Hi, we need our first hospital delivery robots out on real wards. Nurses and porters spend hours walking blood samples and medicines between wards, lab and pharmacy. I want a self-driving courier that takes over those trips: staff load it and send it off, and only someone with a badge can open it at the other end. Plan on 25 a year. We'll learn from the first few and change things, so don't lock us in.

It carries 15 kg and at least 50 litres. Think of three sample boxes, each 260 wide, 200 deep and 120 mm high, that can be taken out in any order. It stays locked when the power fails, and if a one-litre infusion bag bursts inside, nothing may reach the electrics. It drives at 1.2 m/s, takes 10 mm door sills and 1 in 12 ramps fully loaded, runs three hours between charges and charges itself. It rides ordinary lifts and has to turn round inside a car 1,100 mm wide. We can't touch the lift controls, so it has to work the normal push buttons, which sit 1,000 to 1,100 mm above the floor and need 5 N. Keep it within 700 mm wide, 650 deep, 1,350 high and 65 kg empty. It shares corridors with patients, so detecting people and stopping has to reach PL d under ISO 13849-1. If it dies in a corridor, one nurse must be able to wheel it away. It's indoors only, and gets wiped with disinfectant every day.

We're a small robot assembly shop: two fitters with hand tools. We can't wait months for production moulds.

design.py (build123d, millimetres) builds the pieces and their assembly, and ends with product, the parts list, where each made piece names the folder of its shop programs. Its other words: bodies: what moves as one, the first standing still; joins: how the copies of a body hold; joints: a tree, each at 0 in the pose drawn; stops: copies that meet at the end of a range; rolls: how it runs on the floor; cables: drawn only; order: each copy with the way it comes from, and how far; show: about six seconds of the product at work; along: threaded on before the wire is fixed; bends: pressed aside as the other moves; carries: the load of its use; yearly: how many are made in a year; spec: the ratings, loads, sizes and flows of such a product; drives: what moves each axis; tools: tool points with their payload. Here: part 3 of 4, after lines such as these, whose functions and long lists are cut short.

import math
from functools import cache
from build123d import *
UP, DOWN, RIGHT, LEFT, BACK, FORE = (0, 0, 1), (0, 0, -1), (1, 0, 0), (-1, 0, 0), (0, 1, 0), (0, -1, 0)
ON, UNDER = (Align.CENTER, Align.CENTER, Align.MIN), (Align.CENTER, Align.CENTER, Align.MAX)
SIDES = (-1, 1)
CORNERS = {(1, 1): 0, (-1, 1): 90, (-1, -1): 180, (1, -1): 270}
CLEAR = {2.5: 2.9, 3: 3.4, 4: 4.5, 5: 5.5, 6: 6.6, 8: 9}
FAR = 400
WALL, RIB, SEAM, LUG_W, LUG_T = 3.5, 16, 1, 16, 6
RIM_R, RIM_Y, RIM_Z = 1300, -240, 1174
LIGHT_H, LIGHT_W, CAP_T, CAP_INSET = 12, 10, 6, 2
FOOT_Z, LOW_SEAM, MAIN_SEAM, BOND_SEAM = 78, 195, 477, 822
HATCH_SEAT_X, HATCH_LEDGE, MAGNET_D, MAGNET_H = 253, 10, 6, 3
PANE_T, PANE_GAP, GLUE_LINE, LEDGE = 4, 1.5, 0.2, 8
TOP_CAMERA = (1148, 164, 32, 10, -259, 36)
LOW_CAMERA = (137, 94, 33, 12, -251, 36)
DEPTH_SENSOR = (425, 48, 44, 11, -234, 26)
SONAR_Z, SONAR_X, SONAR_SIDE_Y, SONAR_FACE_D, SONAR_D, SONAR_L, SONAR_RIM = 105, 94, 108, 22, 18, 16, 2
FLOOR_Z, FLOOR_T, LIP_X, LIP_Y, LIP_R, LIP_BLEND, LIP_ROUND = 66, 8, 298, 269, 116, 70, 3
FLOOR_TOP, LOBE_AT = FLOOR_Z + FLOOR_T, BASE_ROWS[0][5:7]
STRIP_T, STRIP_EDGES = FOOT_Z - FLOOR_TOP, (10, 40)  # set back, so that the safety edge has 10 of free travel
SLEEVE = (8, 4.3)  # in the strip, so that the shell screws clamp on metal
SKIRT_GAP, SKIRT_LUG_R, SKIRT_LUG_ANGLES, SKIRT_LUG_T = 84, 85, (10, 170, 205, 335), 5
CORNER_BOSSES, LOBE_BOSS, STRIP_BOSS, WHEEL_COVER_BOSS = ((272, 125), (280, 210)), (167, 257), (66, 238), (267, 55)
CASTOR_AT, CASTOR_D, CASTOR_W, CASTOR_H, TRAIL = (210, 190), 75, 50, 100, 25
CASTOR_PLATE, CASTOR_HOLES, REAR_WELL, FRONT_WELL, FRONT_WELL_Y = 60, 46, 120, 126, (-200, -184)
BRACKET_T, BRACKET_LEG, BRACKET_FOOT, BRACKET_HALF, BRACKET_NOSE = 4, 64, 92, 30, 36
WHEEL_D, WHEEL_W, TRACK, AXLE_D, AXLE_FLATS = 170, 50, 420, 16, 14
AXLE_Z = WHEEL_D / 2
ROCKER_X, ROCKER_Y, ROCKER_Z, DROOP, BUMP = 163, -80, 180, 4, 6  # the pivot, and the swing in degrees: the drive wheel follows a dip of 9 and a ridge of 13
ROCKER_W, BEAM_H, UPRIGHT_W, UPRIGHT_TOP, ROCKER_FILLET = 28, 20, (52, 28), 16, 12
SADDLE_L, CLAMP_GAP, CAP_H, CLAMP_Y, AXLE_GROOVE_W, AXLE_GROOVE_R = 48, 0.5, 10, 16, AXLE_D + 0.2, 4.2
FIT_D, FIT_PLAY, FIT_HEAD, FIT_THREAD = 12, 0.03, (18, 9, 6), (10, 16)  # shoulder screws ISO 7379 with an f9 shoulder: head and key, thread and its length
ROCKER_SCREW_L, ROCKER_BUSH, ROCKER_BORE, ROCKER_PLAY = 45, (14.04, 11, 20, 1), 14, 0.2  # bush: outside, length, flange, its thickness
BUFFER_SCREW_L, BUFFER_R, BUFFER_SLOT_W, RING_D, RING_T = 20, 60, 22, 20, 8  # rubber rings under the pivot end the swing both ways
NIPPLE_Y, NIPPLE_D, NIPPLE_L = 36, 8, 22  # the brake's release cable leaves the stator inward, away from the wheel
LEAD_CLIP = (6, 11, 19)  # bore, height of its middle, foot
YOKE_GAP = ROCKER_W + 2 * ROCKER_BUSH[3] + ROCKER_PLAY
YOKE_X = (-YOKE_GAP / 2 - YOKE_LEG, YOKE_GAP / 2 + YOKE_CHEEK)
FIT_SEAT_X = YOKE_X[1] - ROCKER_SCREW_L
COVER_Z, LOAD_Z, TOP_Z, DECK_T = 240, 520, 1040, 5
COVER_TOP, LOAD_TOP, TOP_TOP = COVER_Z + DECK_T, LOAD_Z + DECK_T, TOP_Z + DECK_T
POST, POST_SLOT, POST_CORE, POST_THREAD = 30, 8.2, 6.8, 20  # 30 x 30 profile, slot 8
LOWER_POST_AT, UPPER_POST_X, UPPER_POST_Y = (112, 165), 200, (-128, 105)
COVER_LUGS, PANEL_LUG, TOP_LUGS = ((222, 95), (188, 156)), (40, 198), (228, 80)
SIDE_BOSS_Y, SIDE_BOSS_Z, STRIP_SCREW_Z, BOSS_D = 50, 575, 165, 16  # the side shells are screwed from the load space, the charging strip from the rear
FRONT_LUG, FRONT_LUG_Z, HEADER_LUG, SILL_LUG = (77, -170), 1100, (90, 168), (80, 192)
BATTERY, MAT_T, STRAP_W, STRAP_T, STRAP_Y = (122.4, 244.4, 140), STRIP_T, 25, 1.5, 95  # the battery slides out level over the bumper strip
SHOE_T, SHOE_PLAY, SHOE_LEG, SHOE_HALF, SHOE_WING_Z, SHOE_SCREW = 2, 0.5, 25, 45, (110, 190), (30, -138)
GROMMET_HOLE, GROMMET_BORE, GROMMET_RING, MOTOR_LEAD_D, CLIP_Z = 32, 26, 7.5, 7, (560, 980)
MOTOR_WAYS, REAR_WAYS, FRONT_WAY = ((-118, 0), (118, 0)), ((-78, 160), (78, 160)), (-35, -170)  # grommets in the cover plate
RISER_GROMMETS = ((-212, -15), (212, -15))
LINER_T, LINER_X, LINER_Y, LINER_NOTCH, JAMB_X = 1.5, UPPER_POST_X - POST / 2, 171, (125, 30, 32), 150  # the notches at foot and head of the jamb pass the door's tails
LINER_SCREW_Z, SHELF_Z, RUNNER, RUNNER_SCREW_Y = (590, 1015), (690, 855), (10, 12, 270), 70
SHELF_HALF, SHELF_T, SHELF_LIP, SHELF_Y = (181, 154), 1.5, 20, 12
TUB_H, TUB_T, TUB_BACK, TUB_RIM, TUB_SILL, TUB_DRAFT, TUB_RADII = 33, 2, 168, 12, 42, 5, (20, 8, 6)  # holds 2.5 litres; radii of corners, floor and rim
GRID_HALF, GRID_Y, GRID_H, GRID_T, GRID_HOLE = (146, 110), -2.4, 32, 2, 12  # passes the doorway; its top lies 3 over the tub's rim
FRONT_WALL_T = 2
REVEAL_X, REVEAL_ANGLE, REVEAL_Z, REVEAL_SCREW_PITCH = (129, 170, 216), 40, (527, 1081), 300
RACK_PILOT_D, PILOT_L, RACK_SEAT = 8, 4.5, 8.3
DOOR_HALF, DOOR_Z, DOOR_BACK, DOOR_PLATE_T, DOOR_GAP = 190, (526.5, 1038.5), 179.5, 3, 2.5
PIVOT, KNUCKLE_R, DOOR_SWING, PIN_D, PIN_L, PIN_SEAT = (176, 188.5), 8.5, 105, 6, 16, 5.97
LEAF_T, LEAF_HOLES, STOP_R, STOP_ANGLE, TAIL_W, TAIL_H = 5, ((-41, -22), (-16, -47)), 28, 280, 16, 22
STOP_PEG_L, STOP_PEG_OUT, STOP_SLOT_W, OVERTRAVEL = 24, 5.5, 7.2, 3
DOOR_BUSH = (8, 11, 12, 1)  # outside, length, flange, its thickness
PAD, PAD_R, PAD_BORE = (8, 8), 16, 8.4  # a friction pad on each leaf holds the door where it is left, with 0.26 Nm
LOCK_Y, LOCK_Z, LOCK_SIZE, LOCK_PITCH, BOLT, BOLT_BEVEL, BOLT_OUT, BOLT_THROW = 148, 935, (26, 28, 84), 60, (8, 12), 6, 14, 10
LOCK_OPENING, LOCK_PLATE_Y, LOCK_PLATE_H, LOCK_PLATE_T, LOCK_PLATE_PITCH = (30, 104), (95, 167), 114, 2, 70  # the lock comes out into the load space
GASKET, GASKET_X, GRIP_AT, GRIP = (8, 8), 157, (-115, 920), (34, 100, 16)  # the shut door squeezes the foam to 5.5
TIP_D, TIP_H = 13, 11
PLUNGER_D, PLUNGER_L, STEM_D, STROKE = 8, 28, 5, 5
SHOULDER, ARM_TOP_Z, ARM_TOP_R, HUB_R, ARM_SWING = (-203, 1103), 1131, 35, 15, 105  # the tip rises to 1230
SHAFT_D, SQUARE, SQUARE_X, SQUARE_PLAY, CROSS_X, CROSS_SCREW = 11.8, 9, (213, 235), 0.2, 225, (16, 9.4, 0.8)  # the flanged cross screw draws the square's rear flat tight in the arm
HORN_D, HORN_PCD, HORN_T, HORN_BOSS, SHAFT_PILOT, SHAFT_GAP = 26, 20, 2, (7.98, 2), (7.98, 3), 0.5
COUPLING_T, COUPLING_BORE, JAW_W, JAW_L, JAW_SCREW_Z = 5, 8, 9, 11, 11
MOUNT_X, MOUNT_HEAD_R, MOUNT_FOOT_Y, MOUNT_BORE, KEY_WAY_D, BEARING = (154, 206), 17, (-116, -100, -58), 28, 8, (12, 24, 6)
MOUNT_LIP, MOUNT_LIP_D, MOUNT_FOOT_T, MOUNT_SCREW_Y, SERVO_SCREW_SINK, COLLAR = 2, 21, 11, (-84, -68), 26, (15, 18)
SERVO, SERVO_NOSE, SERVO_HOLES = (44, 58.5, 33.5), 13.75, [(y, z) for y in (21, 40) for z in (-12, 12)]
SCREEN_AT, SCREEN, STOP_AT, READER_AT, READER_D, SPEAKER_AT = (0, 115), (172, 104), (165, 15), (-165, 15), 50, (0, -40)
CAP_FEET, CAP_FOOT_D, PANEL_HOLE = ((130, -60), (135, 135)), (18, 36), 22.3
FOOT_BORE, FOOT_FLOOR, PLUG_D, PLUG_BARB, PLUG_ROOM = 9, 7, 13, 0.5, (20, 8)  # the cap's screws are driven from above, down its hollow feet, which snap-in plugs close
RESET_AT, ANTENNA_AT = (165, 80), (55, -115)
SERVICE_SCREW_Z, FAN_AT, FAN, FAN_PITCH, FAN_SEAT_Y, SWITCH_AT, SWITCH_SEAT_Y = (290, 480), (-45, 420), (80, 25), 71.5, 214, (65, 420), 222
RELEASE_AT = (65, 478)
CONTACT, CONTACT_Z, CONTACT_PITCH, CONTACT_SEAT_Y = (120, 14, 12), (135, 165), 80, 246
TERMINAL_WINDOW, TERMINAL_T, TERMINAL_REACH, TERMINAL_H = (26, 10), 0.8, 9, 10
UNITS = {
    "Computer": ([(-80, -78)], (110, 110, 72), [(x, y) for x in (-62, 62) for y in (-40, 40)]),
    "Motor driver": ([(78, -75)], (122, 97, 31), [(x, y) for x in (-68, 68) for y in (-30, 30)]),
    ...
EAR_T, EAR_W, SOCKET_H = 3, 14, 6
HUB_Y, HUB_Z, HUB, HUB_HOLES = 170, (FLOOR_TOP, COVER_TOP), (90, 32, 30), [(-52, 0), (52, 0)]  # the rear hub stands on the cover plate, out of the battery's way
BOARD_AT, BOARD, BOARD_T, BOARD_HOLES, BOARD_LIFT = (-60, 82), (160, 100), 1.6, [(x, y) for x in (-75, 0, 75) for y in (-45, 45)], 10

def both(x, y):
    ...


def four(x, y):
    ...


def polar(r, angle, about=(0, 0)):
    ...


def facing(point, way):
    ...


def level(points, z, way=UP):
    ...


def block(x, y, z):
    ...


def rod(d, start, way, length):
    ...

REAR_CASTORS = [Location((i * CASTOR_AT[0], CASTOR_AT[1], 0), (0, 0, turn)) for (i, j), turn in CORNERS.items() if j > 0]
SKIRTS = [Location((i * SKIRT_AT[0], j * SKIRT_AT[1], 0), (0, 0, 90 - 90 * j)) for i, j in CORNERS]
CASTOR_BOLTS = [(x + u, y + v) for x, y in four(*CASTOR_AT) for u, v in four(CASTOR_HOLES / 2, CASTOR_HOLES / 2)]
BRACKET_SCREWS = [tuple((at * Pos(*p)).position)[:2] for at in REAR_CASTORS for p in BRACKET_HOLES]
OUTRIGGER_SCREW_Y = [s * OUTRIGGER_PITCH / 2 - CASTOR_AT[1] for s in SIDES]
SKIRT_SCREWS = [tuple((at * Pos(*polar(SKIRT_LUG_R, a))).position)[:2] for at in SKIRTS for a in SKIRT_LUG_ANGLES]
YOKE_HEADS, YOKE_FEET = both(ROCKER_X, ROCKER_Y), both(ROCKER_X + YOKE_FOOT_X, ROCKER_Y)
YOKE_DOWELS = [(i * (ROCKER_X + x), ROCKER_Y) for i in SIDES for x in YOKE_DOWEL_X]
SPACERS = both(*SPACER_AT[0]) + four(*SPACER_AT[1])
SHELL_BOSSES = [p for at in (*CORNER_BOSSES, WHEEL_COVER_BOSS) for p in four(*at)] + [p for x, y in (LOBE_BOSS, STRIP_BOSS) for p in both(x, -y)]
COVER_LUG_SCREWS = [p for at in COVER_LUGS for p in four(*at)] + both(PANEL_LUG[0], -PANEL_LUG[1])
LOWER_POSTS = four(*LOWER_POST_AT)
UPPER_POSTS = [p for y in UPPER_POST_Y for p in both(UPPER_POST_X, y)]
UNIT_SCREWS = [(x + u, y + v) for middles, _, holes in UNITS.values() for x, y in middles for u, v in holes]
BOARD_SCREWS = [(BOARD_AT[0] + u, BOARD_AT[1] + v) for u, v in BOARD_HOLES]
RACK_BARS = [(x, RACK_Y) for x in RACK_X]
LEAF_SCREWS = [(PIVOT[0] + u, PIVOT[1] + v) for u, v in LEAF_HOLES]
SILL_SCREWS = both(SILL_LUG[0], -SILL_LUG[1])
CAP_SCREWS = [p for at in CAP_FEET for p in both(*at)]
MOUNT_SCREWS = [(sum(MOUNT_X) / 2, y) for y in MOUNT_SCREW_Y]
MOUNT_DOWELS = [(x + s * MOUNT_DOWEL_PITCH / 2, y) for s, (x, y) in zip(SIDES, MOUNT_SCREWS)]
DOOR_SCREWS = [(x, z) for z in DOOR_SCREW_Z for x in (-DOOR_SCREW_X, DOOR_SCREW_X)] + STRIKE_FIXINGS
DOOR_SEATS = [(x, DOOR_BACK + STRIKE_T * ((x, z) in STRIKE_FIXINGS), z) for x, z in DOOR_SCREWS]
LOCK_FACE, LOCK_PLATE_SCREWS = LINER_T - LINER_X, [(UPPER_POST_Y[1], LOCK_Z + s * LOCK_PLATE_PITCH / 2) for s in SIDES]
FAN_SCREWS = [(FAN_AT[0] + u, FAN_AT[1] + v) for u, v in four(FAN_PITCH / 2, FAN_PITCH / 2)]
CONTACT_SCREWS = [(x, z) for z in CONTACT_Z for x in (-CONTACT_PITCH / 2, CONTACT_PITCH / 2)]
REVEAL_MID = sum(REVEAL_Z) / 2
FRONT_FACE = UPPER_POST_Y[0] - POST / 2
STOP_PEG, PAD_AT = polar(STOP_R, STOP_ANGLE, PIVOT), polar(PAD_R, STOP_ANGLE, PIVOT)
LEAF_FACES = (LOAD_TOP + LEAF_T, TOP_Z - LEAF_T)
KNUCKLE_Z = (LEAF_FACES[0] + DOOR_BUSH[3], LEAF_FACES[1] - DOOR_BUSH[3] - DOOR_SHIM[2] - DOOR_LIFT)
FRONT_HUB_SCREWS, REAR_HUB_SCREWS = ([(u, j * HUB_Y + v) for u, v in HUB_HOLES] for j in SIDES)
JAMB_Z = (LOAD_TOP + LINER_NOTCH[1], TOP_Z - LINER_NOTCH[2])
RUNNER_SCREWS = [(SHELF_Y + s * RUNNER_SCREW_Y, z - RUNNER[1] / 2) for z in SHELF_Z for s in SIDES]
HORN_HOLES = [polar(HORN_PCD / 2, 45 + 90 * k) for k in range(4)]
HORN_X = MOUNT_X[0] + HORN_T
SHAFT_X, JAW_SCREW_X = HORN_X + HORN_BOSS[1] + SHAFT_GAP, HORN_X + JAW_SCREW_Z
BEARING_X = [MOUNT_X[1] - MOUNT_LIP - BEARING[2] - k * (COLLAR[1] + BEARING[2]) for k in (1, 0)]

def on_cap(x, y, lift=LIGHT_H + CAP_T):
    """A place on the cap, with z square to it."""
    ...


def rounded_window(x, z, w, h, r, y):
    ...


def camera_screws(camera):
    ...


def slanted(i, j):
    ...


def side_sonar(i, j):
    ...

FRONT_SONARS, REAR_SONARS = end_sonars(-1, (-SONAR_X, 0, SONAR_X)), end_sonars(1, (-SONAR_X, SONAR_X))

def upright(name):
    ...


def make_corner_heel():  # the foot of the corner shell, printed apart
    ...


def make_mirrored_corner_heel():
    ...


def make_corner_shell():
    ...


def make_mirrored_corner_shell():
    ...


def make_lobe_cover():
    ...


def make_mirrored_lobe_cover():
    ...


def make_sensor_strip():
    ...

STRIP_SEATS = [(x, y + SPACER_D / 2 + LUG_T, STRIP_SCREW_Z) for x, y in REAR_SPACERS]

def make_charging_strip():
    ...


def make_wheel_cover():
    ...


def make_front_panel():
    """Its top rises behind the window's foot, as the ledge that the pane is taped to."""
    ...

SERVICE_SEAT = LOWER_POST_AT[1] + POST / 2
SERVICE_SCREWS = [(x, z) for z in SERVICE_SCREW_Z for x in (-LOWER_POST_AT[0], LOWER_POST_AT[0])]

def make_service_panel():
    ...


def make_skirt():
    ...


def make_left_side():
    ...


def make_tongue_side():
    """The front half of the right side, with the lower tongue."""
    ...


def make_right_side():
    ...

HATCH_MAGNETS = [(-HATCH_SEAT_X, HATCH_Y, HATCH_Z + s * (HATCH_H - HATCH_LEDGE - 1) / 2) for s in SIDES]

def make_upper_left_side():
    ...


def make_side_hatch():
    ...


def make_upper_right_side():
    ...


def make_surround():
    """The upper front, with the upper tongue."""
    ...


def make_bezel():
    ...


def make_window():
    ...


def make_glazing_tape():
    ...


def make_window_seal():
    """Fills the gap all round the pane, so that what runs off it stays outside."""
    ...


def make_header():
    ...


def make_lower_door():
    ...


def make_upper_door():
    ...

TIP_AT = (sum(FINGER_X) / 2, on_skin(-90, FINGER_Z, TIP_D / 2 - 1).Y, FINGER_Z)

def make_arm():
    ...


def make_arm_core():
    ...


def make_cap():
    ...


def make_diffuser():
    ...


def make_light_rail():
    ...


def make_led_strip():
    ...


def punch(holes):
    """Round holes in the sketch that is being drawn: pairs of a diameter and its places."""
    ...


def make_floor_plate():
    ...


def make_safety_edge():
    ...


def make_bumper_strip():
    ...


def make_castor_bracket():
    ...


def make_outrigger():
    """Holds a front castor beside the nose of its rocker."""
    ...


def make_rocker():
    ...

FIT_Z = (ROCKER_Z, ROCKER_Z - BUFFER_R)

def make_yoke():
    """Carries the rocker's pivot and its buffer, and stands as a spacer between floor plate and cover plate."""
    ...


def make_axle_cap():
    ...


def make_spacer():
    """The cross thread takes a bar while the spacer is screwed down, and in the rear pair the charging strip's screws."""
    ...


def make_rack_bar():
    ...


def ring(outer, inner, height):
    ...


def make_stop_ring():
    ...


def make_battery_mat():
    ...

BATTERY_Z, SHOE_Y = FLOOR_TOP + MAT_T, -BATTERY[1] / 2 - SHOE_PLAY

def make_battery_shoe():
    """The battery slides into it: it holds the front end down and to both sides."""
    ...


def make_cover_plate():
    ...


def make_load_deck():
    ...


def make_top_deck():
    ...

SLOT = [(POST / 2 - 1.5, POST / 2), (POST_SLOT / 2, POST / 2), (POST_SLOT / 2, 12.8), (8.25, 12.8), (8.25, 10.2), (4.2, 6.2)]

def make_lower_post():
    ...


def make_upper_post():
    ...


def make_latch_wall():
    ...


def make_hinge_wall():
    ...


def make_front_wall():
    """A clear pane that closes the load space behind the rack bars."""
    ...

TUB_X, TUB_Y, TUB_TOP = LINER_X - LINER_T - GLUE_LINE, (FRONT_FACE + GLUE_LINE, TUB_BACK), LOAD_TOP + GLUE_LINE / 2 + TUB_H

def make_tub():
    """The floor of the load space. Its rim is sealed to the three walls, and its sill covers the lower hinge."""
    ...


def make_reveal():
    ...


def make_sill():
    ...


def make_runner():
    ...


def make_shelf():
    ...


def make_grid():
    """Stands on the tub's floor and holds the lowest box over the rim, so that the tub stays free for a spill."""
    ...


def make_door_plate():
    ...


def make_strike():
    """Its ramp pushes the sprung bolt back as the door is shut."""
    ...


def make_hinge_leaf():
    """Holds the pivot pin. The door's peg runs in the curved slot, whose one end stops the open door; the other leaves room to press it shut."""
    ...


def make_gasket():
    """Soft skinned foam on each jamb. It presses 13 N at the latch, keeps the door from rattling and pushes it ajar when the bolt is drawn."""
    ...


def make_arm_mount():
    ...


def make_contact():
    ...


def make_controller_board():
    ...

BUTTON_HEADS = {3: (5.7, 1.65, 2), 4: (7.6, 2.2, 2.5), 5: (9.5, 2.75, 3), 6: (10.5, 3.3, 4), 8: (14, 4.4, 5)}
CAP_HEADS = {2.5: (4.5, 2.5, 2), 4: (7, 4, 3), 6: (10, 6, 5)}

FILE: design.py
@cache
def screw(standard, d, length):
    head, high, key = (BUTTON_HEADS if standard == "ISO7380" else CAP_HEADS)[d]
    with BuildPart() as bolt:
        with BuildSketch(Plane.XZ):
            with BuildLine():
                shank = Polyline((key * 0.65, high), (0, high), (0, -length), (d / 2, -length), (d / 2, 0), (head / 2, 0), (head / 2, high * 0.15 if standard == "ISO7380" else high))
                if standard == "ISO7380":
                    RadiusArc(shank @ 1, shank @ 0, -head * 0.6)
                else:
                    Line(shank @ 1, shank @ 0)
            make_face()
        revolve(axis=Axis.Z)
        with BuildSketch(Plane.XY.offset(high)):
            RegularPolygon(key / 2, 6, major_radius=False)
        extrude(amount=-high * 0.55, mode=Mode.SUBTRACT)
    return bolt.part


def make_cross_screw():
    length, flange_d, flange_t = CROSS_SCREW
    with BuildPart() as bolt:
        Cylinder(flange_d / 2, flange_t, align=ON)
        with Locations((0, 0, flange_t)):
            add(screw("ISO7380", 4, length + flange_t))
    return bolt.part


def shoulder_screw(length):
    head, high, key = FIT_HEAD
    with BuildPart() as bolt:
        Cylinder((FIT_D - FIT_PLAY) / 2, length, align=UNDER)
        chamfer(bolt.edges().sort_by(Axis.Z)[0], 0.3)
        Cylinder(FIT_THREAD[0] / 2, length + FIT_THREAD[1], align=UNDER)
        Cylinder(head / 2, high, align=ON)
        with BuildSketch(Plane.XY.offset(high)):
            RegularPolygon(key / 2, 6, major_radius=False)
        extrude(amount=-high * 0.55, mode=Mode.SUBTRACT)
    return bolt.part


def make_lock_nut():
    with BuildPart() as nut:
        with BuildSketch():
            RegularPolygon(5, 6, major_radius=False)
        extrude(amount=5.2)
        Cylinder(4.6, 7, align=ON)
        Hole(3)
    return nut.part


def make_insert():
    with BuildPart() as insert:
        Cylinder(2.5, 8, align=UNDER)
        Hole(2)
    return insert.part


def make_slot_nut():
    with BuildPart() as nut:
        with Locations((0, 0, SLOT[2][1] - POST / 2)):
            Box(18, 12.6, 4, align=UNDER)
            Box(18, POST_SLOT - 0.4, 1.6, align=ON)
        Hole(2.5)
    return nut.part


def standoff(d, across, height, stud):
    with BuildPart() as pillar:
        with BuildSketch():
            RegularPolygon(across / 2, 6, major_radius=False)
        extrude(amount=height)
        Cylinder(d / 2, stud, align=UNDER)
        with Locations((0, 0, height)):
            Hole(d / 2, 2 * d + 1)
    return pillar.part


def plain(d, height, edge=0.4):
    with BuildPart() as pin:
        Cylinder(d / 2, height, align=ON)
        chamfer(pin.edges().filter_by(GeomType.CIRCLE), edge)
    return pin.part


def flanged_bush(shaft, outer, length, flange, thick):
    with BuildPart() as bush:
        Cylinder(outer / 2, length, align=ON)
        Cylinder(flange / 2, thick, align=UNDER)
        Hole(shaft / 2 + 0.03)
    return bush.part


def grommet(bore):
    with BuildPart() as ring_:
        with Locations((0, 0, -2)):
            Cylinder(GROMMET_HOLE / 2 + 2, DECK_T + 4, align=ON)
        add(ring(2 * GROMMET_HOLE, GROMMET_HOLE, DECK_T), mode=Mode.SUBTRACT)
        Hole(bore / 2)
    return ring_.part


def cable_clip(bore, stand_off, foot):
    with BuildPart() as clip:
        with BuildSketch():
            Circle(bore / 2 + 2)
            with Locations((-stand_off, 0)):
                Rectangle(stand_off, 6, align=(Align.MIN, Align.CENTER))
            Circle(bore / 2, mode=Mode.SUBTRACT)
        extrude(amount=5, both=True)
        with Locations((-stand_off, 0, 0)):
            Box(3, foot, foot, align=(Align.MIN, Align.CENTER, Align.CENTER))
    return clip.part


def make_ring_terminal():
    with BuildPart() as terminal:
        with BuildSketch():
            Circle(4)
            SlotCenterPoint((TERMINAL_REACH / 2, 0), (0, 0), 5.4)
            punch([(4.3, [(0, 0)])])
        extrude(amount=TERMINAL_T)
        with Locations((TERMINAL_REACH, 0, 0)):
            Cylinder(2.7, TERMINAL_H, align=ON)
    return terminal.part


def make_castor_plate():
    with BuildPart() as plate:
        with BuildSketch(Plane.XY.offset(CASTOR_H)):
            RectangleRounded(CASTOR_PLATE, CASTOR_PLATE, 6)
            punch([(CLEAR[6], four(CASTOR_HOLES / 2, CASTOR_HOLES / 2))])
        extrude(amount=-3)
        with Locations((0, 0, CASTOR_H - 3)):
            Cylinder(22, 6, align=UNDER)
            Cylinder(6, 16, align=UNDER)
    return plate.part


def make_castor_fork():
    with BuildPart() as fork:
        with Locations((0, 0, CASTOR_H - 9.05)):
            Cylinder(21, 12, align=UNDER)
        with BuildSketch(Plane.YZ):
            Polygon((-19, CASTOR_H - 20), (TRAIL - 10, CASTOR_D / 2 - 6), (TRAIL + 11, CASTOR_D / 2), (TRAIL + 8, CASTOR_D), (19, CASTOR_H - 20), align=None)
            with Locations((TRAIL, CASTOR_D / 2)):
                Circle(12)
        extrude(amount=6, both=True)
        add([rod(8.06, (-CASTOR_W / 2, TRAIL, CASTOR_D / 2), RIGHT, CASTOR_W), rod(12.1, (0, 0, CASTOR_H), DOWN, 19.1)], mode=Mode.SUBTRACT)
    return fork.part


def make_castor_wheel():
    with BuildPart() as wheel:
        with BuildSketch() as section:
            Rectangle(CASTOR_W, CASTOR_D / 2, align=(Align.CENTER, Align.MIN))
            with Locations((0, 4)):
                Rectangle(12.2, CASTOR_D, align=(Align.CENTER, Align.MIN), mode=Mode.SUBTRACT)
            fillet(section.vertices().group_by(Axis.Y)[-1], 5)
            with Locations(*both(CASTOR_W / 2, 18)):
                Rectangle(4, 18, mode=Mode.SUBTRACT)
        revolve(axis=Axis.X)
    return wheel.part


AXLE_IN, RIM_D = TRACK / 2 - ROCKER_X + ROCKER_W / 2 + 3, 140


def make_hub_stator():
    """Axle with two flats, collar with an ear for the nipple of the brake release, wound core, brake and encoder."""
    collar = TRACK / 2 - ROCKER_X - ROCKER_W / 2
    with BuildPart() as stator:
        add(rod(AXLE_D, (-AXLE_IN, 0, 0), RIGHT, AXLE_IN + WHEEL_W / 2 - 4))
        add([block((-AXLE_IN, -collar), (-AXLE_D, AXLE_D), (s * AXLE_FLATS / 2, s * AXLE_D)) for s in SIDES], mode=Mode.SUBTRACT)
        add([rod(d, (x, 0, 0), RIGHT, length) for d, x, length in ((26, -collar, 7), (120, -6, 20), (76, -15, 9), (30, -24, 8), (30, 14, 7))])
        with Locations(Plane.YZ), PolarLocations(51, 27):
            Box(20, 4, 40, mode=Mode.SUBTRACT)
        with BuildSketch(Plane.YZ.offset(-collar)):
            SlotCenterPoint((NIPPLE_Y / 2, 0), (0, 0), NIPPLE_D + 4)
        extrude(amount=5)
        add(rod(NIPPLE_D, (-collar, NIPPLE_Y, 0), LEFT, NIPPLE_L))
    return stator.part


def make_hub_rotor():
    """Magnet drum with its two covers and bearing seats."""
    with BuildPart() as rotor:
        add(rod(RIM_D, (-WHEEL_W / 2, 0, 0), RIGHT, WHEEL_W))
        add([rod(d, (x, 0, 0), RIGHT, length) for d, x, length in ((122, -17, 34), (30.06, -24.1, 45.2), (AXLE_D + 0.2, -WHEEL_W / 2, 10))], mode=Mode.SUBTRACT)
        for s in SIDES:
            with Locations(facing((s * WHEEL_W / 2, 0, 0), (s, 0, 0))), PolarLocations(64, 6):
                Hole(3.5, 2)
    return rotor.part


def make_tyre():
    with BuildPart() as tyre:
        with BuildSketch() as section:
            with Locations((0, RIM_D / 2)):
                Rectangle(WHEEL_W, (WHEEL_D - RIM_D) / 2, align=(Align.CENTER, Align.MIN))
            fillet(section.vertices().group_by(Axis.Y)[-1], 10)
            with Locations(*both(7, WHEEL_D / 2)):
                Rectangle(2.5, 4, mode=Mode.SUBTRACT)
        revolve(axis=Axis.X)
    return tyre.part


BATTERY_PLUGS = [(x, BATTERY[1] / 2 + SOCKET_H, BATTERY_Z + 105) for x in (-32, -16, 0, 16, 32)]


def make_battery():
    with BuildPart() as battery:
        with Locations((0, 0, BATTERY_Z)):
            Box(*BATTERY, align=ON)
        fillet(battery.edges().filter_by(Axis.Z), 6)
        fillet(battery.edges().group_by(Axis.Z)[-1], 3)
        with BuildSketch(Plane.XY.offset(BATTERY_Z + 40)), Locations((0, BATTERY[1] / 2)):  # handle
            RectangleRounded(104, 68, 14)
            RectangleRounded(88, 52, 6, mode=Mode.SUBTRACT)
        extrude(amount=14)
        add([rod(14, p, FORE, SOCKET_H) for p in BATTERY_PLUGS])
    return battery.part


def make_battery_strap():
    height = BATTERY_Z + BATTERY[2] - FLOOR_Z
    with BuildPart() as strap:
        with BuildSketch(Plane.XZ):
            with Locations((0, FLOOR_Z + height / 2)):
                RectangleRounded(BATTERY[0] + 2 * STRAP_T, height + 2 * STRAP_T, STRAP_T)
                Rectangle(BATTERY[0], height, mode=Mode.SUBTRACT)
        extrude(amount=STRAP_W / 2, both=True)
    return strap.part


def unit(size, holes, fins=False):
    """A cased unit with fixing ears and a row of sockets on top."""
    with BuildPart() as case:
        with BuildSketch():
            RectangleRounded(*size[:2], 3)
        extrude(amount=size[2])
        with BuildSketch():
            with Locations(*holes):
                RectangleRounded(*((EAR_W + 2, EAR_W) if abs(holes[0][0]) > size[0] / 2 else (EAR_W, EAR_W + 2)), 1)
            punch([(CLEAR[4], holes)])
        extrude(amount=EAR_T)
        with Locations((0, 0, size[2])):
            Box(size[0] - 6, 12, SOCKET_H, align=ON)
            if fins:
                with Locations(*[(0, s * (size[1] / 4 + 5)) for s in SIDES]), GridLocations(8, 1, int(size[0] // 8) - 1, 1):
                    Box(4, size[1] / 2 - 10, 10, mode=Mode.SUBTRACT)
    return case.part


def camera(sizes, lenses, lens_d):
    z, w, h, r, y, depth = sizes
    with BuildPart() as case:
        add(rounded_window(0, z, w, h, r, (y, y + depth)))
        add(rod(12, (0, y + depth, z), BACK, SOCKET_H))
        add([rod(lens_d, (x, y, z), BACK, 2) for x in lenses], mode=Mode.SUBTRACT)
        if len(lenses) > 1:
            add(rounded_window(0, z, 9, 3, 1.4, (y, y + 1)), mode=Mode.SUBTRACT)
        add([rod(3, p, FORE, 10) for p in camera_screws(sizes)], mode=Mode.SUBTRACT)
    return case.part


CAMERAS = {"Top camera": (TOP_CAMERA, (-60, 60), 20), "Low camera": (LOW_CAMERA, (-25, 25), 20), "Depth sensor": (DEPTH_SENSOR, (0,), 20)}


def make_sonar():
    with BuildPart() as sonar:
        Cylinder(SONAR_FACE_D / 2, SONAR_RIM, align=UNDER)
        Cylinder(SONAR_D / 2, SONAR_L, align=UNDER)
        Hole(3, 4)
    return sonar.part

def make_servo():
    long, wide = SERVO[1:]
    with BuildPart() as case:
        with BuildSketch():
            with Locations((0, long / 2 - SERVO_NOSE)):
                RectangleRounded(wide, long, 4)
        extrude(amount=-SERVO[0])
        Hole(HORN_D / 2 - 0.45, 5.05)
        with Locations(*[(z, y) for y, z in SERVO_HOLES]):
            Hole(2.5 / 2, 6)
        with Locations((0, long - SERVO_NOSE + SOCKET_H / 2, -SERVO[0] / 2)):
            Box(12, SOCKET_H, 8)
    return case.part


def make_horn():
    with BuildPart() as horn:
        with Locations((0, 0, HORN_T)):
            Cylinder(HORN_D / 2, HORN_T - 0.2, align=UNDER)
            Cylinder(HORN_D / 2 - 0.5, HORN_T + 5, align=UNDER)
            Cylinder(HORN_BOSS[0] / 2, HORN_BOSS[1], align=ON)
            with Locations(*HORN_HOLES):
                Hole(2.5 / 2, 6)
    return horn.part


def make_finger_switch():
    with BuildPart() as case:
        Cylinder(PLUNGER_D / 2, PLUNGER_L, align=ON)
        add([rod(STEM_D + 0.06, (0, 0, 0), UP, 12), rod(STEM_D + 1.5, (0, 0, 12), UP, STROKE + 2)], mode=Mode.SUBTRACT)
    return case.part


def make_finger_tip():
    with BuildPart() as tip:
        with Locations((0, 0, -STROKE)):
            Cylinder(TIP_D / 2, TIP_H - STROKE, align=UNDER)
        fillet(tip.edges().sort_by(Axis.Z)[0], TIP_H - STROKE - 1)
        add([rod(STEM_D, (0, 0, -STROKE), UP, STROKE + 12), rod(STEM_D + 1.4, (0, 0, 12), UP, 2)])
    return tip.part


def bolt_section(x, grow=0.0):
    y, z = ((size + grow) / 2 for size in BOLT)
    return block(x, (-y, y), (-z, z))


def make_lock():
    deep, wide, high = LOCK_SIZE
    with BuildPart() as lock:
        Box(deep, wide, high, align=(Align.MAX, Align.CENTER, Align.CENTER))
        add([bolt_section((-10, 0), 0.1), bolt_section((-13 - BOLT_THROW, -10), 3.1)], mode=Mode.SUBTRACT)
        add([rod(4, (0, 0, s * LOCK_PITCH / 2), LEFT, 9) for s in SIDES], mode=Mode.SUBTRACT)
        add(rod(9, (-deep / 2, 0, -high / 2), DOWN, SOCKET_H))
    return lock.part


def make_bolt():
    with BuildPart() as bolt:
        add([bolt_section((-10, BOLT_OUT)), bolt_section((-13, -10), 3)])
        chamfer(bolt.edges().filter_by(Axis.Z).group_by(Axis.X)[-1].sort_by(Axis.Y)[-1], BOLT_BEVEL)
    return bolt.part


def make_fan():
    with BuildPart() as fan:
        with BuildSketch():
            RectangleRounded(FAN[0], FAN[0], 4)
            punch([(FAN[0] - 4, [(0, 0)]), (CLEAR[4], four(FAN_PITCH / 2, FAN_PITCH / 2))])
        extrude(amount=FAN[1])
        Cylinder(16, FAN[1] - 2, align=ON)
        with PolarLocations(26, 4):
            Box(26, 4, 3, align=ON)
        with Locations((0, 0, FAN[1] / 2 + 1)), PolarLocations(24, 7):
            Box(24, 17, 1.2, rotation=(45, 0, 0))
    return fan.part


def make_stop_button():
    with BuildPart() as button:
        with Locations((0, 0, 16)):
            Cylinder(20, 12, align=ON)
        fillet(button.edges().sort_by(Axis.Z)[-1], 7)
        Cylinder(15, 8, align=ON)
        Cylinder(11, 16, align=ON)
        Cylinder(11, CAP_T + 12, align=UNDER)
    return button.part


def make_reset_button():
    with BuildPart() as button:
        Cylinder(14.5, 5, align=ON)
        Cylinder(11, 6.5, align=ON)
        Cylinder(11, CAP_T + 12, align=UNDER)
    return button.part


def make_cap_plug():
    r, catch = PLUG_D / 2 - 0.1, -CAP_T - 0.1
    with BuildPart() as plug_:
        with BuildSketch(Plane.XZ):
            Polygon((0, 1), (r + 1.5, 1), (r + 1.5, 0), (r, 0), (r, catch), (r + PLUG_BARB, catch), (r - 0.4, catch - 2), (r - 1, catch - 2), (r - 1, 0), (0, 0), align=None)
        revolve(axis=Axis.Z)
        with Locations((0, 0, -1)), PolarLocations(r, 6):
            Box(4, 1.5, CAP_T + 2, align=UNDER, mode=Mode.SUBTRACT)
    return plug_.part


def make_release_handle():
    with BuildPart() as handle:
        Cylinder(15, 3, align=ON)
        add([rod(10, (0, 0, 0), UP, 16), rod(12, (-20, 0, 18), RIGHT, 40)])
        Cylinder(11, 16, align=UNDER)
    return handle.part


def make_main_switch():
    with BuildPart() as switch:
        Cylinder(19, 4, align=ON)
        Box(9, 32, 14, align=ON)
        Cylinder(11, 16, align=UNDER)
    return switch.part


CONTACT_BLOCK = (38, 30, 40)


def make_contact_block():
    with BuildPart() as case:
        Cylinder(14, 8, align=UNDER)
        with Locations((0, 0, -8)):
            Box(*CONTACT_BLOCK[:2], CONTACT_BLOCK[2] - 8, align=UNDER)
        Hole(11, 14)
    return case.part


def cap_curve(lift):
    return rod(2 * (RIM_R + LIGHT_H + CAP_T + lift), (-FAR, 0, -RIM_R - LIGHT_H - CAP_T), RIGHT, 2 * FAR).rotate(Axis((0, 0, -RIM_R - LIGHT_H - CAP_T), RIGHT), 180)


SCREEN_DEPTH, READER_DEPTH, SPEAKER_DEPTH, ANTENNA = 20, 24, 26, (44, 14)


def make_screen():
    with BuildPart() as screen:
        with BuildSketch(Plane.XY.offset(3)):
            RectangleRounded(SCREEN[0] + 18, SCREEN[1] + 18, 9)
        extrude(amount=-6)
        chamfer(screen.edges().group_by(Axis.Z)[-1], 1)
        add(cap_curve(GLUE_LINE / 2), mode=Mode.SUBTRACT)
        with BuildSketch(Plane.XY.offset(2)):
            RectangleRounded(*SCREEN, 4)
        extrude(amount=-SCREEN_DEPTH - 2)
        with Locations((0, 0, 3)):
            Box(SCREEN[0] - 14, SCREEN[1] - 14, 0.6, align=UNDER, mode=Mode.SUBTRACT)
    return screen.part


def make_card_reader():
    with BuildPart() as reader:
        Cylinder(READER_D / 2 + 6, 6)
        chamfer(reader.edges().sort_by(Axis.Z)[-1], 1.5)
        add(cap_curve(GLUE_LINE / 2), mode=Mode.SUBTRACT)
        add(rod(READER_D, (0, 0, 1), DOWN, READER_DEPTH + 1))
    return reader.part


def make_speaker():
    with BuildPart() as speaker:
        add([rod(58, (0, 0, 0), DOWN, CAP_T + 5), rod(36, (0, 0, 0), DOWN, SPEAKER_DEPTH)])
        add(cap_curve(-CAP_T - GLUE_LINE / 2), mode=Mode.INTERSECT)
        with Locations((0, 0, -CAP_T)):
            Cone(10, 23, 4, align=UNDER, mode=Mode.SUBTRACT)
    return speaker.part


# ---------------------------------------------------------------- Where each copy stands

HERE, TURNED = Location(), Rot(0, 0, 180)
ALONG_X = lambda x: Pos(x, *SHOULDER) * Rot(0, 90, 0)
DRIVE_SIDES = [TURNED, HERE]
on_rocker = lambda i, x, z, way=1: facing((i * (ROCKER_X + x), ROCKER_Y, z), (i * way, 0, 0))
BRAKE_WAYS = [polar(GROMMET_RING, 90 - 90 * i, at) for i, at in zip(SIDES, REAR_WAYS)]
SIDE_LEAD_Z = COVER_Z - LEAD_CLIP[1]
LEAD_CLIPS = [Location(Plane((x, (NIPPLE_Y + y) / 2, AXLE_Z), x_dir=UP, z_dir=BACK)) for x, y in BRAKE_WAYS]
LEAD_CLIPS += [Location(Plane((x, y, SIDE_LEAD_Z), x_dir=DOWN, z_dir=RIGHT)) for x, y in both(TRACK / 2, -SONAR_SIDE_Y)]
SERVICE_POSTS = {(x, z): facing((x, SERVICE_SEAT, z), BACK) for x, z in SERVICE_SCREWS}
LINER_FIXINGS = [facing((i * LINER_X, y, z), (-i, 0, 0)) for i in SIDES for y in UPPER_POST_Y for z in LINER_SCREW_Z]
LOCK_FIXINGS = [facing((-LINER_X, y, z), RIGHT) for y, z in LOCK_PLATE_SCREWS]
SIDE_FIXINGS = [facing((i * LINER_X, j * SIDE_BOSS_Y, SIDE_BOSS_Z), (-i, 0, 0)) for i in SIDES for j in SIDES]
REVEAL_FIXINGS = [facing((i * UPPER_POST_X, FRONT_FACE, REVEAL_MID + s * REVEAL_SCREW_PITCH / 2), FORE) for i in SIDES for s in SIDES]
SONARS = [("Sensor strip-1", at) for at in FRONT_SONARS + [slanted(i, -1) for i in SIDES]] + [("Charging strip-1", at) for at in REAR_SONARS + [slanted(i, 1) for i in SIDES]]
QUARTERS = {(1, 1): "{}-1", (-1, -1): "{}-2", (-1, 1): "Mirrored {}-1", (1, -1): "Mirrored {}-2"}
quarter = lambda piece, i, j: QUARTERS[i, j].format(piece).capitalize()
SONARS += [(quarter("corner heel", i, j), side_sonar(i, j)) for i, j in CORNERS]
SHELL_HOSTS = [quarter("corner heel", i, j) for _ in CORNER_BOSSES for i, j in CORNERS] + [f"Wheel cover-{1 + (i < 0)}" for i, j in CORNERS]
SHELL_HOSTS += [quarter("lobe cover", i, -1) for i in SIDES] + ["Sensor strip-1"] * 2
INSERTS = list(zip(SHELL_HOSTS, level(SHELL_BOSSES, FOOT_Z, DOWN))) + [("Front panel-1", at) for at in level(SILL_SCREWS, LOAD_Z)]
INSERTS += [("Service panel-1", facing((x, FAN_SEAT_Y, z), FORE)) for x, z in FAN_SCREWS]
INSERTS += [("Lower door-1" if z < BOND_SEAM else "Upper door-1", facing((x, y, z), FORE)) for x, y, z in DOOR_SEATS]
INSERTS += list(zip(("Left side-1", "Left side-1", "Tongue side-1", "Right side-1"), SIDE_FIXINGS))
DOOR_ENDS = ((KNUCKLE_Z[0], UP), (KNUCKLE_Z[1], DOWN))
PAD_PLACES = [facing((*PAD_AT, z), way) for z, way in zip(LEAF_FACES, (UP, DOWN))]
SWITCH_PLACE, RELEASE_PLACE = (facing((x, SWITCH_SEAT_Y, z), BACK) for x, z in (SWITCH_AT, RELEASE_AT))
LOCK_PLACE = Pos(LOCK_FACE, LOCK_Y, LOCK_Z)
TERMINALS = [Location(Plane((0, CONTACT_SEAT_Y, z), x_dir=way, z_dir=FORE)) for z, way in zip(CONTACT_Z, (RIGHT, LEFT))]

AT = {
    "Floor plate": [Pos(0, 0, FLOOR_Z)],
    "Safety edge": [Pos(0, 0, FLOOR_Z)],
    "Bumper strip": [Pos(0, 0, FLOOR_TOP)],
    "Sleeve": level(SHELL_BOSSES, FLOOR_TOP),
    "Skirt": SKIRTS,
    "Skirt screw": level(SKIRT_SCREWS, FLOOR_Z - SKIRT_LUG_T, DOWN),
    "Castor bracket": REAR_CASTORS,
    "Outrigger": [Pos(*p, CASTOR_H) * side for p, side in zip(both(CASTOR_AT[0], -CASTOR_AT[1]), DRIVE_SIDES)],
    "Outrigger screw": level([(i * ROCKER_X, y) for i in SIDES for y in OUTRIGGER_SCREW_Y], CASTOR_H, DOWN),
    "Bracket screw": level(BRACKET_SCREWS, FLOOR_TOP + BRACKET_T),
    "Castor plate": [Pos(*p) for p in four(*CASTOR_AT)],
    "Castor fork": [Pos(*p) for p in four(*CASTOR_AT)],
    "Castor wheel": [Pos(x, y + TRAIL, CASTOR_D / 2) for x, y in four(*CASTOR_AT)],
    "Castor bolt": level(CASTOR_BOLTS, CASTOR_H + BRACKET_T),
    "Castor nut": [Pos(*p, CASTOR_H - 3) * Rot(180, 0, 0) for p in CASTOR_BOLTS],
    **{name: [Pos(i * TRACK / 2, 0, AXLE_Z) * Rot(0, 90 - 90 * i, 0) for i in SIDES] for name in ("Hub stator", "Hub rotor", "Tyre")},
    "Rocker": [Pos(*p) for p in both(ROCKER_X, 0)],
    "Axle cap": [Pos(*p, AXLE_Z - AXLE_FLATS / 2 - CAP_H) for p in both(ROCKER_X, 0)],
    "Clamp screw": level([(i * ROCKER_X, j * CLAMP_Y) for i in SIDES for j in SIDES], AXLE_Z - AXLE_FLATS / 2 - CAP_H, DOWN),
    "Rocker bush": [on_rocker(i, s * ROCKER_W / 2, ROCKER_Z, -s) for i in SIDES for s in SIDES],
    "Yoke": [Pos(*p) * side for p, side in zip(YOKE_HEADS, DRIVE_SIDES)],
    "Yoke dowel": level(YOKE_DOWELS, FLOOR_Z),
    "Rocker screw": [on_rocker(i, YOKE_X[1], ROCKER_Z) for i in SIDES],
    "Buffer screw": [on_rocker(i, FIT_SEAT_X + BUFFER_SCREW_L, FIT_Z[1]) for i in SIDES],
    "Stop ring": [on_rocker(i, k * RING_T - YOKE_GAP / 2, FIT_Z[1]) for i in SIDES for k in range(2)],
    "Spacer": [Pos(*p, FLOOR_TOP) for p in SPACERS],
    "Floor screw": level(SPACERS + YOKE_FEET, FLOOR_Z, DOWN),
    "Battery mat": [Pos(0, 0, FLOOR_TOP)],
    "Battery": [HERE],
    "Battery shoe": [HERE],
    "Battery strap": [Pos(0, STRAP_Y)],
    "Sonar hub": [Pos(0, j * HUB_Y, z) for j, z in zip(SIDES, HUB_Z)],
    "Cover plate": [Pos(0, 0, COVER_Z)],
    "Cover screw": level(SPACERS + YOKE_HEADS, COVER_TOP),
    "Motor grommet": level(MOTOR_WAYS, COVER_Z),
    "Grommet": level((*REAR_WAYS, FRONT_WAY), COVER_Z) + level(RISER_GROMMETS, LOAD_Z) + level(RISER_GROMMETS, TOP_Z),
    "Cable clip": [Pos(*p, z) * turn for p, turn in zip(RISER_GROMMETS, (TURNED, HERE)) for z in CLIP_Z],
    "Lead clip": LEAD_CLIPS,
    **{name: [Pos(*p, COVER_TOP) for p in middles] for name, (middles, _, _) in UNITS.items()},
    "Unit screw": level(UNIT_SCREWS + REAR_HUB_SCREWS, COVER_TOP + EAR_T) + level(FRONT_HUB_SCREWS, FLOOR_TOP + EAR_T) + level(both(*SHOE_SCREW), FLOOR_TOP + SHOE_T),
    "Board standoff": level(BOARD_SCREWS, COVER_TOP),
    "Controller board": [Pos(*BOARD_AT, COVER_TOP + BOARD_LIFT)],
    "Board screw": level(BOARD_SCREWS, COVER_TOP + BOARD_LIFT + BOARD_T),
    "Lower post": [Pos(*p, COVER_TOP) for p in LOWER_POSTS],
    "Upper post": [Pos(*p, LOAD_TOP) for p in UPPER_POSTS],
    "Post screw": level(LOWER_POSTS, COVER_Z, DOWN) + level(LOWER_POSTS, LOAD_TOP) + level(UPPER_POSTS, LOAD_Z, DOWN) + level(UPPER_POSTS, TOP_TOP),
    "Slot nut": list(SERVICE_POSTS.values()) + LINER_FIXINGS + LOCK_FIXINGS + REVEAL_FIXINGS,
    "Load deck": [Pos(0, 0, LOAD_Z)],
    "Top deck": [Pos(0, 0, TOP_Z)],
    "Latch wall": [HERE],
    "Hinge wall": [HERE],
    "Reveal": [Pos(0, 0, REVEAL_MID) * Rot(0, turn, 0) for turn in (180, 0)],
    "Liner screw": [at * Pos(0, 0, LINER_T) for at in LINER_FIXINGS],
    "Plate screw": [at * Pos(0, 0, LINER_T + LOCK_PLATE_T) for at in LOCK_FIXINGS] + [at * Pos(0, 0, FRONT_WALL_T + LINER_T) for at in REVEAL_FIXINGS],
    "Side screw": [at * Pos(0, 0, LINER_T) for at in SIDE_FIXINGS],
    "Runner": [Pos(i * (LINER_X - LINER_T - RUNNER[0] / 2), SHELF_Y, z - RUNNER[1] / 2) for i in SIDES for z in SHELF_Z],
    "Runner screw": [facing((i * LINER_X, y, z), (i, 0, 0)) for i in SIDES for y, z in RUNNER_SCREWS],
    "Shelf": [Pos(0, SHELF_Y, z) for z in SHELF_Z],
    "Grid": [Pos(0, GRID_Y, TUB_TOP + TUB_T - TUB_H)],
    "Rack bar": level(RACK_BARS, LOAD_TOP - PILOT_L),
    "Rack screw": level(RACK_BARS, TOP_TOP),
    "Gasket": [Pos(i * GASKET_X, LINER_Y, sum(JAMB_Z) / 2) * Rot(-90, 0, 0) for i in SIDES],
    **{name: [turn * upright(name) for turn in (HERE, TURNED)] for name in ("Corner shell", "Mirrored corner shell", "Corner heel", "Mirrored corner heel", "Lobe cover", "Mirrored lobe cover", "Wheel cover")},
    **{name: [upright(name)] for name in ("Sensor strip", "Charging strip", "Front panel", "Service panel", "Left side", "Tongue side", "Right side", "Upper left side", "Upper right side", "Side hatch", "Surround",
                                          "Bezel", "Window", "Glazing tape", "Window seal", "Header", "Lower door", "Upper door", "Door plate", "Strike", "Lock plate", "Front wall", "Tub", "Sill",
                                          "Arm", "Arm core", "Arm mount", "Cap", "Diffuser", "Light rail", "LED strip", *CAMERAS)},
    "Insert": [at for _, at in INSERTS],
    "Shell screw": level(SHELL_BOSSES, FLOOR_Z, DOWN),
    "Strip screw": [facing(p, BACK) for p in STRIP_SEATS],
    "Lug screw": level(COVER_LUG_SCREWS, COVER_TOP + LUG_T) + level(four(*TOP_LUGS) + both(*HEADER_LUG), TOP_TOP + LUG_T) + level(both(*FRONT_LUG), FRONT_LUG_Z + LUG_T),
    "Sill screw": level(SILL_SCREWS, LOAD_TOP + LINER_T),
    "Front standoff": level(both(*FRONT_LUG), TOP_TOP),
    "Service screw": [at * Pos(0, 0, 4) for at in SERVICE_POSTS.values()],
    "Magnet": [facing(p, way) for way in (RIGHT, LEFT) for p in HATCH_MAGNETS],
    "Sonar": [Location(at) for _, at in SONARS],
    **{name + " lens": [facing((x, sizes[4] + 2, sizes[0]), FORE) for x in lenses] for name, (sizes, lenses, _) in CAMERAS.items()},
    "Camera screw": [facing(p, BACK) for sizes, _, _ in CAMERAS.values() for p in camera_screws(sizes)],
    "Contact": [Pos(0, CONTACT_SEAT_Y, z) * Rot(-90, 0, 0) for z in CONTACT_Z],
    "Contact screw": [facing((x, CONTACT_SEAT_Y - 4, z), FORE) for x, z in CONTACT_SCREWS],
    "Ring terminal": TERMINALS,
    "Terminal screw": [at * Pos(0, 0, TERMINAL_T) for at in TERMINALS],
    "Fan": [Pos(FAN_AT[0], FAN_SEAT_Y, FAN_AT[1]) * Rot(90, 0, 0)],
    "Fan screw": [facing((x, FAN_SEAT_Y - FAN[1], z), FORE) for x, z in FAN_SCREWS],
    "Main switch": [SWITCH_PLACE],
    "Switch block": [SWITCH_PLACE * Pos(0, 0, -4)],
    "Release handle": [RELEASE_PLACE],
    "Release block": [RELEASE_PLACE * Pos(0, 0, -4)],
    "Hinge leaf": [Pos(*PIVOT, LOAD_TOP), Pos(*PIVOT, TOP_Z - LEAF_T)],
    "Leaf screw": level(LEAF_SCREWS, LOAD_Z, DOWN) + level(LEAF_SCREWS, TOP_TOP),
    "Pivot pin": [facing((*PIVOT, LOAD_TOP), UP), facing((*PIVOT, TOP_Z), DOWN)],
    "Stop peg": [facing((*STOP_PEG, z), way) * Pos(0, 0, -STOP_PEG_OUT) for z, way in DOOR_ENDS],
    "Door bush": [facing((*PIVOT, z), way) for z, way in DOOR_ENDS],
    "Door shim": [Pos(*PIVOT, KNUCKLE_Z[1] + DOOR_BUSH[3])],
    "Friction pad": PAD_PLACES,
    "Pad spring": [at * Pos(0, 0, PAD[1]) for at in PAD_PLACES],
    "Door screw": [facing((x, DOOR_BACK - DOOR_PLATE_T, z), FORE) for x, z in DOOR_SCREWS],
    "Lock": [LOCK_PLACE],
    "Bolt": [LOCK_PLACE],
    "Lock screw": [LOCK_PLACE * facing((LOCK_PLATE_T, 0, s * LOCK_PITCH / 2), RIGHT) for s in SIDES],
    "Finger switch": [Pos(*TIP_AT)],
    "Finger tip": [Pos(*TIP_AT)],
    "Arm shaft": [ALONG_X(SHAFT_X)],
    "Bearing inner": [ALONG_X(x) for x in BEARING_X],
    "Bearing outer": [ALONG_X(x) for x in BEARING_X],
    "Coupling": [ALONG_X(HORN_X)],
    "Jaw screw": [Pos(JAW_SCREW_X, SHOULDER[0], SHOULDER[1] + SQUARE / 2)],
    "Servo": [ALONG_X(MOUNT_X[0])],
    "Horn": [ALONG_X(MOUNT_X[0])],
    "Horn screw": [ALONG_X(HORN_X + COUPLING_T) * Pos(*p) for p in HORN_HOLES],
    "Servo screw": [ALONG_X(MOUNT_X[1] - SERVO_SCREW_SINK) * Pos(z, y) for y, z in SERVO_HOLES],
    "Mount screw": level(MOUNT_SCREWS, TOP_TOP + MOUNT_FOOT_T),
    "Mount dowel": level(MOUNT_DOWELS, TOP_Z),
    "Cross screw": [facing((CROSS_X, SHOULDER[0] + HUB_R - 3, SHOULDER[1]), BACK)],
    "Antenna": level(both(*ANTENNA_AT), TOP_TOP),
    "Front foot": [Pos(x, 0) for x, _ in both(*CAP_FEET[0])],
    "Rear foot": [Pos(x, 0) for x, _ in both(*CAP_FEET[1])],
    "Cap screw": level(CAP_SCREWS, TOP_TOP + FOOT_FLOOR),
    "Cap plug": [on_cap(*p) for p in CAP_SCREWS],
    "Screen": [on_cap(*SCREEN_AT)],
    "Card reader": [on_cap(*READER_AT)],
    "Speaker": [on_cap(*SPEAKER_AT)],
    "Stop button": [on_cap(*STOP_AT)],
    "Stop block": [on_cap(*STOP_AT, LIGHT_H - 0.06)],
    "Reset button": [on_cap(*RESET_AT)],
    "Reset block": [on_cap(*RESET_AT, LIGHT_H - 0.06)],
}
SCREWS = {  # those in metal threads are set with medium thread locker. It would crack the polycarbonate front wall, so the plate screws have a polyamide patch instead, and the four through that wall get only 1 Nm over its drag
    "Skirt screw": ("ISO7380", 4, 12), "Bracket screw": ("ISO7380", 6, 12), "Castor bolt": ("ISO7380", 6, 16), "Clamp screw": ("ISO4762", 6, 20), "Floor screw": ("ISO7380", 6, 20), "Cover screw": ("ISO7380", 6, 16),
    "Unit screw": ("ISO7380", 4, 8), "Board screw": ("ISO7380", 3, 6), "Post screw": ("ISO7380", 8, 20), "Liner screw": ("ISO7380", 5, 8), "Runner screw": ("ISO7380", 4, 10), "Rack screw": ("ISO7380", 5, 16),
    "Shell screw": ("ISO7380", 4, 20), "Lug screw": ("ISO7380", 4, 10), "Sill screw": ("ISO7380", 4, 12), "Service screw": ("ISO7380", 5, 10), "Camera screw": ("ISO7380", 3, 8), "Contact screw": ("ISO7380", 4, 10),
    "Fan screw": ("ISO7380", 4, 30), "Leaf screw": ("ISO7380", 5, 10), "Door screw": ("ISO7380", 4, 12), "Lock screw": ("ISO7380", 4, 8), "Horn screw": ("ISO4762", 2.5, 10), "Servo screw": ("ISO4762", 2.5, 30),
    "Mount screw": ("ISO7380", 5, 16), "Jaw screw": ("ISO4762", 4, 16), "Cap screw": ("ISO7380", 4, 12), "Terminal screw": ("ISO7380", 4, 6), "Plate screw": ("ISO7380", 5, 10), "Side screw": ("ISO7380", 4, 10), "Strip screw": ("ISO7380", 5, 20),
    "Outrigger screw": ("ISO7380", 6, 16),
}


def placed(name, piece=None):
    piece = piece or screw(*SCREWS[name])
    return [at * piece for at in AT[name]]


if __name__ == "__main__":
    assembly = Compound(children=[
        *placed("Floor plate", make_floor_plate()),  # Floor plate
        *placed("Safety edge", make_safety_edge()),  # Safety edge
        *placed("Bumper strip", make_bumper_strip()),  # Bumper strip
        *placed("Sleeve", ring(*SLEEVE, STRIP_T)),  # Sleeve
        *placed("Skirt", make_skirt()),  # Skirt
        *placed("Skirt screw"),  # Skirt screw
        *placed("Castor bracket", make_castor_bracket()),  # Castor bracket
        *placed("Bracket screw"),  # Bracket screw
        *placed("Outrigger", make_outrigger()),  # Outrigger
        *placed("Outrigger screw"),  # Outrigger screw
        *placed("Castor plate", make_castor_plate()),  # Castor plate
        *placed("Castor fork", make_castor_fork()),  # Castor fork
        *placed("Castor wheel", make_castor_wheel()),  # Castor wheel
        *placed("Castor bolt"),  # Castor bolt
        *placed("Castor nut", make_lock_nut()),  # Castor nut
        *placed("Hub stator", make_hub_stator()),  # Hub stator
        *placed("Hub rotor", make_hub_rotor()),  # Hub rotor
        *placed("Tyre", make_tyre()),  # Tyre
        *placed("Rocker", make_rocker()),  # Rocker
        *placed("Axle cap", make_axle_cap()),  # Axle cap
        *placed("Clamp screw"),  # Clamp screw
        *placed("Rocker bush", flanged_bush(FIT_D - FIT_PLAY, *ROCKER_BUSH)),  # Rocker bush
        *placed("Yoke", make_yoke()),  # Yoke
        *placed("Yoke dowel", plain(PIN_D, PIN_L)),  # Yoke dowel
        *placed("Rocker screw", shoulder_screw(ROCKER_SCREW_L)),  # Rocker screw
        *placed("Buffer screw", shoulder_screw(BUFFER_SCREW_L)),  # Buffer screw
        *placed("Stop ring", make_stop_ring()),  # Stop ring
        *placed("Spacer", make_spacer()),  # Spacer
        *placed("Floor screw"),  # Floor screw
        *placed("Battery mat", make_battery_mat()),  # Battery mat
        *placed("Battery", make_battery()),  # Battery
        *placed("Battery shoe", make_battery_shoe()),  # Battery shoe
        *placed("Battery strap", make_battery_strap()),  # Battery strap
        *placed("Sonar hub", unit(HUB, HUB_HOLES)),  # Sonar hub
        *placed("Cover plate", make_cover_plate()),  # Cover plate
        *placed("Cover screw"),  # Cover screw
        *placed("Motor grommet", grommet(MOTOR_LEAD_D)),  # Motor grommet
        *placed("Grommet", grommet(GROMMET_BORE)),  # Grommet
        *placed("Cable clip", cable_clip(GROMMET_BORE, RISER_GROMMETS[1][0] - LINER_X, 28)),  # Cable clip
        *placed("Lead clip", cable_clip(*LEAD_CLIP)),  # Lead clip
        *placed("Computer", unit(*UNITS["Computer"][1:], fins=True)),  # Computer
        *placed("Motor driver", unit(*UNITS["Motor driver"][1:], fins=True)),  # Motor driver
        *placed("Safety relay", unit(*UNITS["Safety relay"][1:])),  # Safety relay
        *placed("Speed monitor", unit(*UNITS["Speed monitor"][1:])),  # Speed monitor
        *placed("Contactor", unit(*UNITS["Contactor"][1:])),  # Contactor
        *placed("Precharge resistor", unit(*UNITS["Precharge resistor"][1:])),  # Precharge resistor
        *placed("Fuse holder", unit(*UNITS["Fuse holder"][1:])),  # Fuse holder
        *placed("Board fuse", unit(*UNITS["Board fuse"][1:])),  # Board fuse
        *placed("Converter 24 V", unit(*UNITS["Converter 24 V"][1:], fins=True)),  # Converter 24 V
        *placed("Converter 12 V", unit(*UNITS["Converter 12 V"][1:], fins=True)),  # Converter 12 V
        *placed("Converter 5 V", unit(*UNITS["Converter 5 V"][1:], fins=True)),  # Converter 5 V
        *placed("Inertial unit", unit(*UNITS["Inertial unit"][1:])),  # Inertial unit
        *placed("Unit screw"),  # Unit screw
        *placed("Board standoff", standoff(3, 5.5, BOARD_LIFT, 5)),  # Board standoff
        *placed("Controller board", make_controller_board()),  # Controller board
        *placed("Board screw"),  # Board screw
        *placed("Lower post", make_lower_post()),  # Lower post
        *placed("Upper post", make_upper_post()),  # Upper post
        *placed("Post screw"),  # Post screw
        *placed("Slot nut", make_slot_nut()),  # Slot nut
        *placed("Load deck", make_load_deck()),  # Load deck
        *placed("Top deck", make_top_deck()),  # Top deck
        *placed("Latch wall", make_latch_wall()),  # Latch wall
        *placed("Hinge wall", make_hinge_wall()),  # Hinge wall
        *placed("Front wall", make_front_wall()),  # Front wall

        *placed("Tub", make_tub()),  # Tub
        *placed("Reveal", make_reveal()),  # Reveal
        *placed("Sill", make_sill()),  # Sill
        *placed("Liner screw"),  # Liner screw
        *placed("Plate screw"),  # Plate screw
        *placed("Side screw"),  # Side screw
        *placed("Runner", make_runner()),  # Runner
        *placed("Runner screw"),  # Runner screw
        *placed("Shelf", make_shelf()),  # Shelf
        *placed("Grid", make_grid()),  # Grid
        *placed("Rack bar", make_rack_bar()),  # Rack bar
        *placed("Rack screw"),  # Rack screw
        *placed("Gasket", make_gasket()),  # Gasket
        *placed("Corner shell", make_corner_shell()),  # Corner shell
        *placed("Mirrored corner shell", make_mirrored_corner_shell()),  # Mirrored corner shell
        *placed("Corner heel", make_corner_heel()),  # Corner heel
        *placed("Mirrored corner heel", make_mirrored_corner_heel()),  # Mirrored corner heel
        *placed("Lobe cover", make_lobe_cover()),  # Lobe cover
        *placed("Mirrored lobe cover", make_mirrored_lobe_cover()),  # Mirrored lobe cover
        *placed("Wheel cover", make_wheel_cover()),  # Wheel cover
        *placed("Sensor strip", make_sensor_strip()),  # Sensor strip
        *placed("Charging strip", make_charging_strip()),  # Charging strip
        *placed("Front panel", make_front_panel()),  # Front panel
        *placed("Service panel", make_service_panel()),  # Service panel
        *placed("Left side", make_left_side()),  # Left side
        *placed("Tongue side", make_tongue_side()),  # Tongue side
        *placed("Right side", make_right_side()),  # Right side
        *placed("Upper left side", make_upper_left_side()),  # Upper left side
        *placed("Upper right side", make_upper_right_side()),  # Upper right side
        *placed("Side hatch", make_side_hatch()),  # Side hatch
        *placed("Surround", make_surround()),  # Surround
        *placed("Bezel", make_bezel()),  # Bezel
        *placed("Window", make_window()),  # Window
        *placed("Glazing tape", make_glazing_tape()),  # Glazing tape
        *placed("Window seal", make_window_seal()),  # Window seal
        *placed("Header", make_header()),  # Header
        *placed("Lower door", make_lower_door()),  # Lower door
        *placed("Upper door", make_upper_door()),  # Upper door
        *placed("Door plate", make_door_plate()),  # Door plate
        *placed("Strike", make_strike()),  # Strike
        *placed("Arm", make_arm()),  # Arm
        *placed("Arm core", make_arm_core()),  # Arm core
        *placed("Arm mount", make_arm_mount()),  # Arm mount
        *placed("Cap", make_cap()),  # Cap
        *placed("Diffuser", make_diffuser()),  # Diffuser
        *placed("Light rail", make_light_rail()),  # Light rail
        *placed("LED strip", make_led_strip()),  # LED strip
        *placed("Top camera", camera(*CAMERAS["Top camera"])),  # Top camera
        *placed("Low camera", camera(*CAMERAS["Low camera"])),  # Low camera
        *placed("Depth sensor", camera(*CAMERAS["Depth sensor"])),  # Depth sensor
        *placed("Insert", make_insert()),  # Insert
        *placed("Shell screw"),  # Shell screw
        *placed("Strip screw"),  # Strip screw
        *placed("Lug screw"),  # Lug screw
        *placed("Sill screw"),  # Sill screw
        *placed("Front standoff", standoff(4, 7, FRONT_LUG_Z - TOP_TOP, 6)),  # Front standoff
        *placed("Service screw"),  # Service screw
        *placed("Magnet", plain(MAGNET_D, MAGNET_H, 0.1)),  # Magnet
        *placed("Sonar", make_sonar()),  # Sonar
        *placed("Top camera lens", plain(CAMERAS["Top camera"][2], 1.5)),  # Top camera lens
        *placed("Low camera lens", plain(CAMERAS["Low camera"][2], 1.5)),  # Low camera lens
        *placed("Depth sensor lens", plain(CAMERAS["Depth sensor"][2], 1.5)),  # Depth sensor lens
        *placed("Camera screw"),  # Camera screw
        *placed("Contact", make_contact()),  # Contact
        *placed("Contact screw"),  # Contact screw
        *placed("Ring terminal", make_ring_terminal()),  # Ring terminal
        *placed("Terminal screw"),  # Terminal screw
        *placed("Fan", make_fan()),  # Fan
        *placed("Fan screw"),  # Fan screw
        *placed("Main switch", make_main_switch()),  # Main switch
        *placed("Switch block", make_contact_block()),  # Switch block
        *placed("Release handle", make_release_handle()),  # Release handle
        *placed("Release block", make_contact_block()),  # Release block
        *placed("Hinge leaf", make_hinge_leaf()),  # Hinge leaf
        *placed("Leaf screw"),  # Leaf screw
        *placed("Pivot pin", plain(PIN_D, PIN_L)),  # Pivot pin
        *placed("Stop peg", plain(PIN_D, STOP_PEG_L)),  # Stop peg
        *placed("Door bush", flanged_bush(PIN_D, *DOOR_BUSH)),  # Door bush
